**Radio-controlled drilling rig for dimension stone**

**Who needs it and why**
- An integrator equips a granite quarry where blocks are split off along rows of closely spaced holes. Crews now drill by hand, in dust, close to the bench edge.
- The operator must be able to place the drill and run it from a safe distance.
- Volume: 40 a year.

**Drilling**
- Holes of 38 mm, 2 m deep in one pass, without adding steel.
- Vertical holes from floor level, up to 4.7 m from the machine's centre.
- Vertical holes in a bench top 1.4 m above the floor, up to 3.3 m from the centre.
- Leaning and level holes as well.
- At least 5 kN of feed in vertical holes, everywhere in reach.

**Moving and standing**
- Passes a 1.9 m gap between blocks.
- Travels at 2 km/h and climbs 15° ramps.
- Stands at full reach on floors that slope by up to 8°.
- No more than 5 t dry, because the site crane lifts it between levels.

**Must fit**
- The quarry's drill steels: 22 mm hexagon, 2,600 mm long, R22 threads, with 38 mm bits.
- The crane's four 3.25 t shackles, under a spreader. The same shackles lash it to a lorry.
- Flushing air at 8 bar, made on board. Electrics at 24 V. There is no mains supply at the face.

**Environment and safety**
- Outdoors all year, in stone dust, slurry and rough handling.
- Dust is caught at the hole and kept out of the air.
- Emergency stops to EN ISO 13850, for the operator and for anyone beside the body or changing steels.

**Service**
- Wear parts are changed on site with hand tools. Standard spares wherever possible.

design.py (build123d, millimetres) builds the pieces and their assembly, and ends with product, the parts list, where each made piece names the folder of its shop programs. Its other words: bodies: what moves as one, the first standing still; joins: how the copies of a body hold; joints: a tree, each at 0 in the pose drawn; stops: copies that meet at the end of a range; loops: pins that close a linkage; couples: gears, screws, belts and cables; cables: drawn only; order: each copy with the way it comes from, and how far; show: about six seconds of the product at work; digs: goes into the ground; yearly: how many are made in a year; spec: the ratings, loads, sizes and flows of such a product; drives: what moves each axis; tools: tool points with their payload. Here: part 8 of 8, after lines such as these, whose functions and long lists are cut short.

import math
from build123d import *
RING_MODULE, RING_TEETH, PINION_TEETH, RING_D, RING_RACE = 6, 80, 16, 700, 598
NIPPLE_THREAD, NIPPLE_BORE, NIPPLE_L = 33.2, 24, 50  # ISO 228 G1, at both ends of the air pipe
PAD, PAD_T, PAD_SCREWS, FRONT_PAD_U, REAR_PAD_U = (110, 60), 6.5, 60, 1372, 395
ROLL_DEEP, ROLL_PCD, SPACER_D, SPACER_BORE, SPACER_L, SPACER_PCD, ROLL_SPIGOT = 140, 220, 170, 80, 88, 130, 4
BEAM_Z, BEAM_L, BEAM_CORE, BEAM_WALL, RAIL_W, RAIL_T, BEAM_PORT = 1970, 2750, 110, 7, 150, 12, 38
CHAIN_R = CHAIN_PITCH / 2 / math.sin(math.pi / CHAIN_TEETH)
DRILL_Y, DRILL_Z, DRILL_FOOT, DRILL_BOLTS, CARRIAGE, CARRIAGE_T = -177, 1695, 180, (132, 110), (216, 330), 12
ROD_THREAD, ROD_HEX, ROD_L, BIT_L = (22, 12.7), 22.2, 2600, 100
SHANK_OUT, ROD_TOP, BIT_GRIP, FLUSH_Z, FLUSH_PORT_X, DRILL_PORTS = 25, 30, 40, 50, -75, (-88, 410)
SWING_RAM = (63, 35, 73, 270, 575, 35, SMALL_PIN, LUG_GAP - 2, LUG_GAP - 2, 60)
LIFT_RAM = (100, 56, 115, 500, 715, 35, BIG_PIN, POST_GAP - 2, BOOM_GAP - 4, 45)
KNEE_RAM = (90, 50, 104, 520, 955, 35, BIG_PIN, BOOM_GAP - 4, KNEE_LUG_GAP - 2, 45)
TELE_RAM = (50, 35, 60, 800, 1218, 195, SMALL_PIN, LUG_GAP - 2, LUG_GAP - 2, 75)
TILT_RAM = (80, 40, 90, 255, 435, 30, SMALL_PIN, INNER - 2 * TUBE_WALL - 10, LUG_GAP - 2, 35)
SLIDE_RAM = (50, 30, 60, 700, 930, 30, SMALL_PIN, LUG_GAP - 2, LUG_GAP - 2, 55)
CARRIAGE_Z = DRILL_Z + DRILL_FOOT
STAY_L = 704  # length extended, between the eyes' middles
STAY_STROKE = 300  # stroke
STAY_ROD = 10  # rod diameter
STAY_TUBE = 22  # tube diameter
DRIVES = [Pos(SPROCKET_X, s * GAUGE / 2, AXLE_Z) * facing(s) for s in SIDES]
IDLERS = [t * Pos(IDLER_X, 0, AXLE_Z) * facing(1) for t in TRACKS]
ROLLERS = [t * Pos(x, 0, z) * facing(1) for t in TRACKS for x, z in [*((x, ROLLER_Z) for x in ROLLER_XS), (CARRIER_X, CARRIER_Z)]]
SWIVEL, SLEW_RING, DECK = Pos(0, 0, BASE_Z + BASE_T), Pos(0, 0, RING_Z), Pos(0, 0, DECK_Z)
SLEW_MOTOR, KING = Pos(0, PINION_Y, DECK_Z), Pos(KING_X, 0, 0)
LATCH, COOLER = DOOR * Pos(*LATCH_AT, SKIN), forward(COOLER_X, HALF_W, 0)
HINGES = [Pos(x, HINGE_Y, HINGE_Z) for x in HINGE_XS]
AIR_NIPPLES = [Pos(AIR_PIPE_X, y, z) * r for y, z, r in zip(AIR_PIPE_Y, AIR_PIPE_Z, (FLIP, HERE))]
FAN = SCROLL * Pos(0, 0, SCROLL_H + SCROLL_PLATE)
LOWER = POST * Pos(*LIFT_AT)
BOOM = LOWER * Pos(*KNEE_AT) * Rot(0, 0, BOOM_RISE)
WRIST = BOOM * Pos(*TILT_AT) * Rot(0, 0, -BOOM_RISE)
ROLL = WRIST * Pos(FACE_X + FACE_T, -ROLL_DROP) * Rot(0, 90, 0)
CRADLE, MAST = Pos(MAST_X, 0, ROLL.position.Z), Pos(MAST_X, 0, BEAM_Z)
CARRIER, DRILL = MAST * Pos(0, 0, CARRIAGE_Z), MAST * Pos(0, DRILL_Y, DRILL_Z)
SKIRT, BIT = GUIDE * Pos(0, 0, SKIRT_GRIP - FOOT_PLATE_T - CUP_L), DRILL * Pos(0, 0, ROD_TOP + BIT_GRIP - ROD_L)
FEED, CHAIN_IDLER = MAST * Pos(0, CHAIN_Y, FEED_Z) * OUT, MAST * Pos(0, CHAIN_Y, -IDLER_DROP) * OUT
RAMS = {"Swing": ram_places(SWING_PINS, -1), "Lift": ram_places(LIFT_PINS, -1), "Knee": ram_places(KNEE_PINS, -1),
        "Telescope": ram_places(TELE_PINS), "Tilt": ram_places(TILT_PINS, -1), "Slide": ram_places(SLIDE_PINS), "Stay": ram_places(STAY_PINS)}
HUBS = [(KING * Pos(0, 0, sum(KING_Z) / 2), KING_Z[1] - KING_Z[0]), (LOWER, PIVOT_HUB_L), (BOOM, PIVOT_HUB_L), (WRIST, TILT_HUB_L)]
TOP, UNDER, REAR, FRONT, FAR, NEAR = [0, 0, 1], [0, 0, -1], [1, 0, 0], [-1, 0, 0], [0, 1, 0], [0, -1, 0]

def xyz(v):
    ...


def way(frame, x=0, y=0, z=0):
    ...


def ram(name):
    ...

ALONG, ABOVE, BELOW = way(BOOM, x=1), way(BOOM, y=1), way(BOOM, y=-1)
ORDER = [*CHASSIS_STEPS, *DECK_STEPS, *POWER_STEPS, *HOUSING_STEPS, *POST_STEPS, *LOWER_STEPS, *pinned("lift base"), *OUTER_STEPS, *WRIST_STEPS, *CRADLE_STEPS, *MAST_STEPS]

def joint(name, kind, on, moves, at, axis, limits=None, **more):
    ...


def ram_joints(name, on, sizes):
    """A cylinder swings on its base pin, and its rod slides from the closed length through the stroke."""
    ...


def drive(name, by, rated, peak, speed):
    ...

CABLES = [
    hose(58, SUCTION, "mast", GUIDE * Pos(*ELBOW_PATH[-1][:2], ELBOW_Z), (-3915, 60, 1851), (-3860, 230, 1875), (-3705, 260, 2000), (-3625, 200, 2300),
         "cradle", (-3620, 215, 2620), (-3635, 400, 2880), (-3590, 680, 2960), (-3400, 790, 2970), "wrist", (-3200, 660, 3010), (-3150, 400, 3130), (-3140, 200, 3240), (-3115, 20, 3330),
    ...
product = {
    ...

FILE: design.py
    "joints": [
        *[j for side, hub, idler in zip(("left", "right"), DRIVES, IDLERS) for j in (
            joint(f"{side} track", "hinge", "undercarriage", f"{side} sprocket", hub, NEAR), joint(f"{side} idler", "hinge", "undercarriage", f"{side} idler", idler, NEAR))],
        *[joint(f"roller {k}", "hinge", "undercarriage", f"roller {k}", at, NEAR) for k, at in enumerate(ROLLERS, 1)],
        joint("slew", "hinge", "undercarriage", "upper", SLEW_RING, TOP, [-175, 175]), joint("slew pinion", "hinge", "upper", "slew pinion", SLEW_MOTOR, TOP),
        joint("swing", "hinge", "upper", "post", HUBS[0][0], TOP, [-40, 40]), joint("lift", "hinge", "post", "lower boom", LOWER, FAR, [-65, 5]),
        joint("knee", "hinge", "lower boom", "outer boom", BOOM, FAR, [-53, 57]), joint("telescope", "slide", "outer boom", "inner boom", BOOM * Pos(FRONT_PAD_U, 0), ALONG, [-200, 600]),
        joint("tilt", "hinge", "inner boom", "wrist", WRIST, FAR, [-35, 90]), joint("roll", "hinge", "wrist", "cradle", ROLL * Pos(0, 0, ROLL_DEEP / 2), FRONT, [-180, 180]),
        joint("mast slide", "slide", "cradle", "mast", CRADLE, TOP, [-550, 150]), joint("feed", "slide", "mast", "carriage", CARRIER, TOP, [CARRIAGE[1] / 2 - CARRIAGE_Z, BEAM_L - CARRIAGE[1] / 2 - CARRIAGE_Z]),
        joint("feed sprocket", "hinge", "mast", "feed sprocket", FEED, REAR), joint("chain idler", "hinge", "mast", "chain idler", CHAIN_IDLER, REAR),
        joint("rotation", "hinge", "carriage", "drill steel", DRILL, TOP), joint("fan", "hinge", "upper", "fan", FAN, TOP),
        *ram_joints("Swing", "upper", SWING_RAM), *ram_joints("Lift", "post", LIFT_RAM), *ram_joints("Knee", "lower boom", KNEE_RAM),
        *ram_joints("Telescope", "outer boom", TELE_RAM), *ram_joints("Tilt", "inner boom", TILT_RAM), *ram_joints("Slide", "cradle", SLIDE_RAM),
        joint("latch", "hinge", "door", "latch", LATCH, NEAR, [0, 90], holds_by=["Latch handle-1", "Latch case-1"]),
        joint("door", "hinge", "upper", "door", HINGES[0], FRONT, [0, 100], after={"latch": 90}, holds_by="hand"), *ram_joints("Stay", "door", (None, STAY_ROD, STAY_TUBE, STAY_STROKE, STAY_L - STAY_STROKE))],
    "stops": [{"joint": "feed", "at": BEAM_L - CARRIAGE[1] / 2 - CARRIAGE_Z, "between": ["Shoe-7", "End flange-1"]},
              {"joint": "feed", "at": CARRIAGE[1] / 2 - CARRIAGE_Z, "between": ["Shoe-5", "End flange-2"]}],
    "loops": [{"between": [f"{name.lower()} rod", body], "at": xyz(RAMS[name][1]), "axis": way(RAMS[name][1], z=1)}
              for name, body in (("Swing", "post"), ("Lift", "lower boom"), ("Knee", "outer boom"), ("Telescope", "inner boom"), ("Tilt", "wrist"), ("Slide", "mast"), ("Stay", "upper"))],
    "couples": [
        *[{"follows": f"{side} idler", "drive": f"{side} track", "between": [f"Idler disc-{k}", f"Sprocket-{k}"], "belt": f"Rubber track-{k}"} for k, side in enumerate(("left", "right"), 1)],
        {"follows": "slew pinion", "drive": "slew", "ratio": -RING_TEETH / PINION_TEETH, "between": ["Slew pinion-1", "Inner ring-1"]},
        {"follows": "feed sprocket", "drive": "feed", "ratio": -round(math.degrees(1 / CHAIN_R), 3), "between": ["Feed sprocket-1", "Chain comb-1"], "belt": "Feed chain-1"},
        {"follows": "chain idler", "drive": "feed sprocket", "between": ["Chain idler-1", "Feed sprocket-1"], "belt": "Feed chain-1"}],
    # Rated at 180 bar, peak at the relief valve's 210 bar. A cylinder's figure is the least that it gives against the load over its range;
    # in mid-range, swing gives 5 kNm, lift 60, knee 35 and tilt 9.
    # Port reliefs spare the long rods: the telescope pushes at 100 bar at most, the mast slide at 90.
    # Others cap slew and swing at 5 kNm and so spare the boom's head.
    # The controller knows the pose from the encoders and stroke sensors. It ends slew and roll at their ranges, and sets the feed limiter, whose transducer it reads,
    # to what the rig holds there: 5.5 kN (140 bar) at full reach across the tracks, and in a level hole to the side 2 kN (50 bar) as posed and 1.2 kN (30 bar) at full reach.
    "drives": [
        drive("left track", ["Travel motor-1", "Travel hub-1"], 4500, 5200, 210), drive("right track", ["Travel motor-2", "Travel hub-2"], 4500, 5200, 210),
        drive("slew", ["Slew motor-1", "Slew pinion-1"], 5000, 5000, 30), drive("swing", ram("Swing"), 3600, 3600, 10), drive("lift", ram("Lift"), 40000, 46000, 8),
        drive("knee", ram("Knee"), 19000, 22000, 8), drive("telescope", ram("Telescope"), 18000, 19500, 100), drive("tilt", ram("Tilt"), 4000, 4600, 10),
        drive("roll", ["Roll case-1", "Roll ring-1"], 4000, 4600, 12), drive("mast slide", ram("Slide"), 15000, 17500, 100), drive("feed", ["Feed motor-1", "Feed shaft-1"], 7000, 8000, 300),
        {"joint": "rotation", "by": ["Rock drill-1", "Drill shank-1"], "rated": 385, "peak": 440, "speed": 900},
        {"joint": "fan", "by": ["Fan motor-1", "Fan shaft-1"], "rated": 12, "peak": 14, "speed": 33000}],
    "tools": [{"on": "Drill bit-1", "at": xyz(BIT * Pos(0, 0, -BIT_L)), "payload_kg": 20}],  # a second drill steel
    "digs": ["Drill bit-1", "Drill rod-1", "Foot spike-1"],
    "cables": CABLES,
    "order": ORDER,
    "show": [
        {"move": {"feed": 700}, "seconds": 0.8},
        {"move": {"mast slide": 150, "knee": 8, "tilt": -8, "left track": 120, "right track": 120}, "seconds": 0.8},
        {"move": {"slew": -14, "swing": 20, "lift": -20, "knee": 25, "telescope": 300, "tilt": -5, "roll": 25}, "seconds": 1.6},
        {"move": {"roll": 0, "mast slide": -50}, "seconds": 0.8},
        {"move": {"feed": -1000, "rotation": 1440, "fan": -2880}, "seconds": 2, "steady": True},
        {"move": {"feed": 700}, "seconds": 0.8}],
    "spec": {"grams": 4200000, "volts": 24, "flows": [
        {"of": "air", "bar": 8, "in": xyz(AIR_NIPPLES[0] * Pos(0, 0, NIPPLE_L - 5)), "out": xyz(AIR_NIPPLES[1] * Pos(0, 0, NIPPLE_L - 5)), "bore": 19},
        {"of": "air", "bar": 8, "in": xyz(DRILL * Pos(FLUSH_PORT_X + 5, 0, FLUSH_Z)), "out": xyz(BIT * Pos(0, 0, 5 - BIT_L)), "bore": 5}]},
}
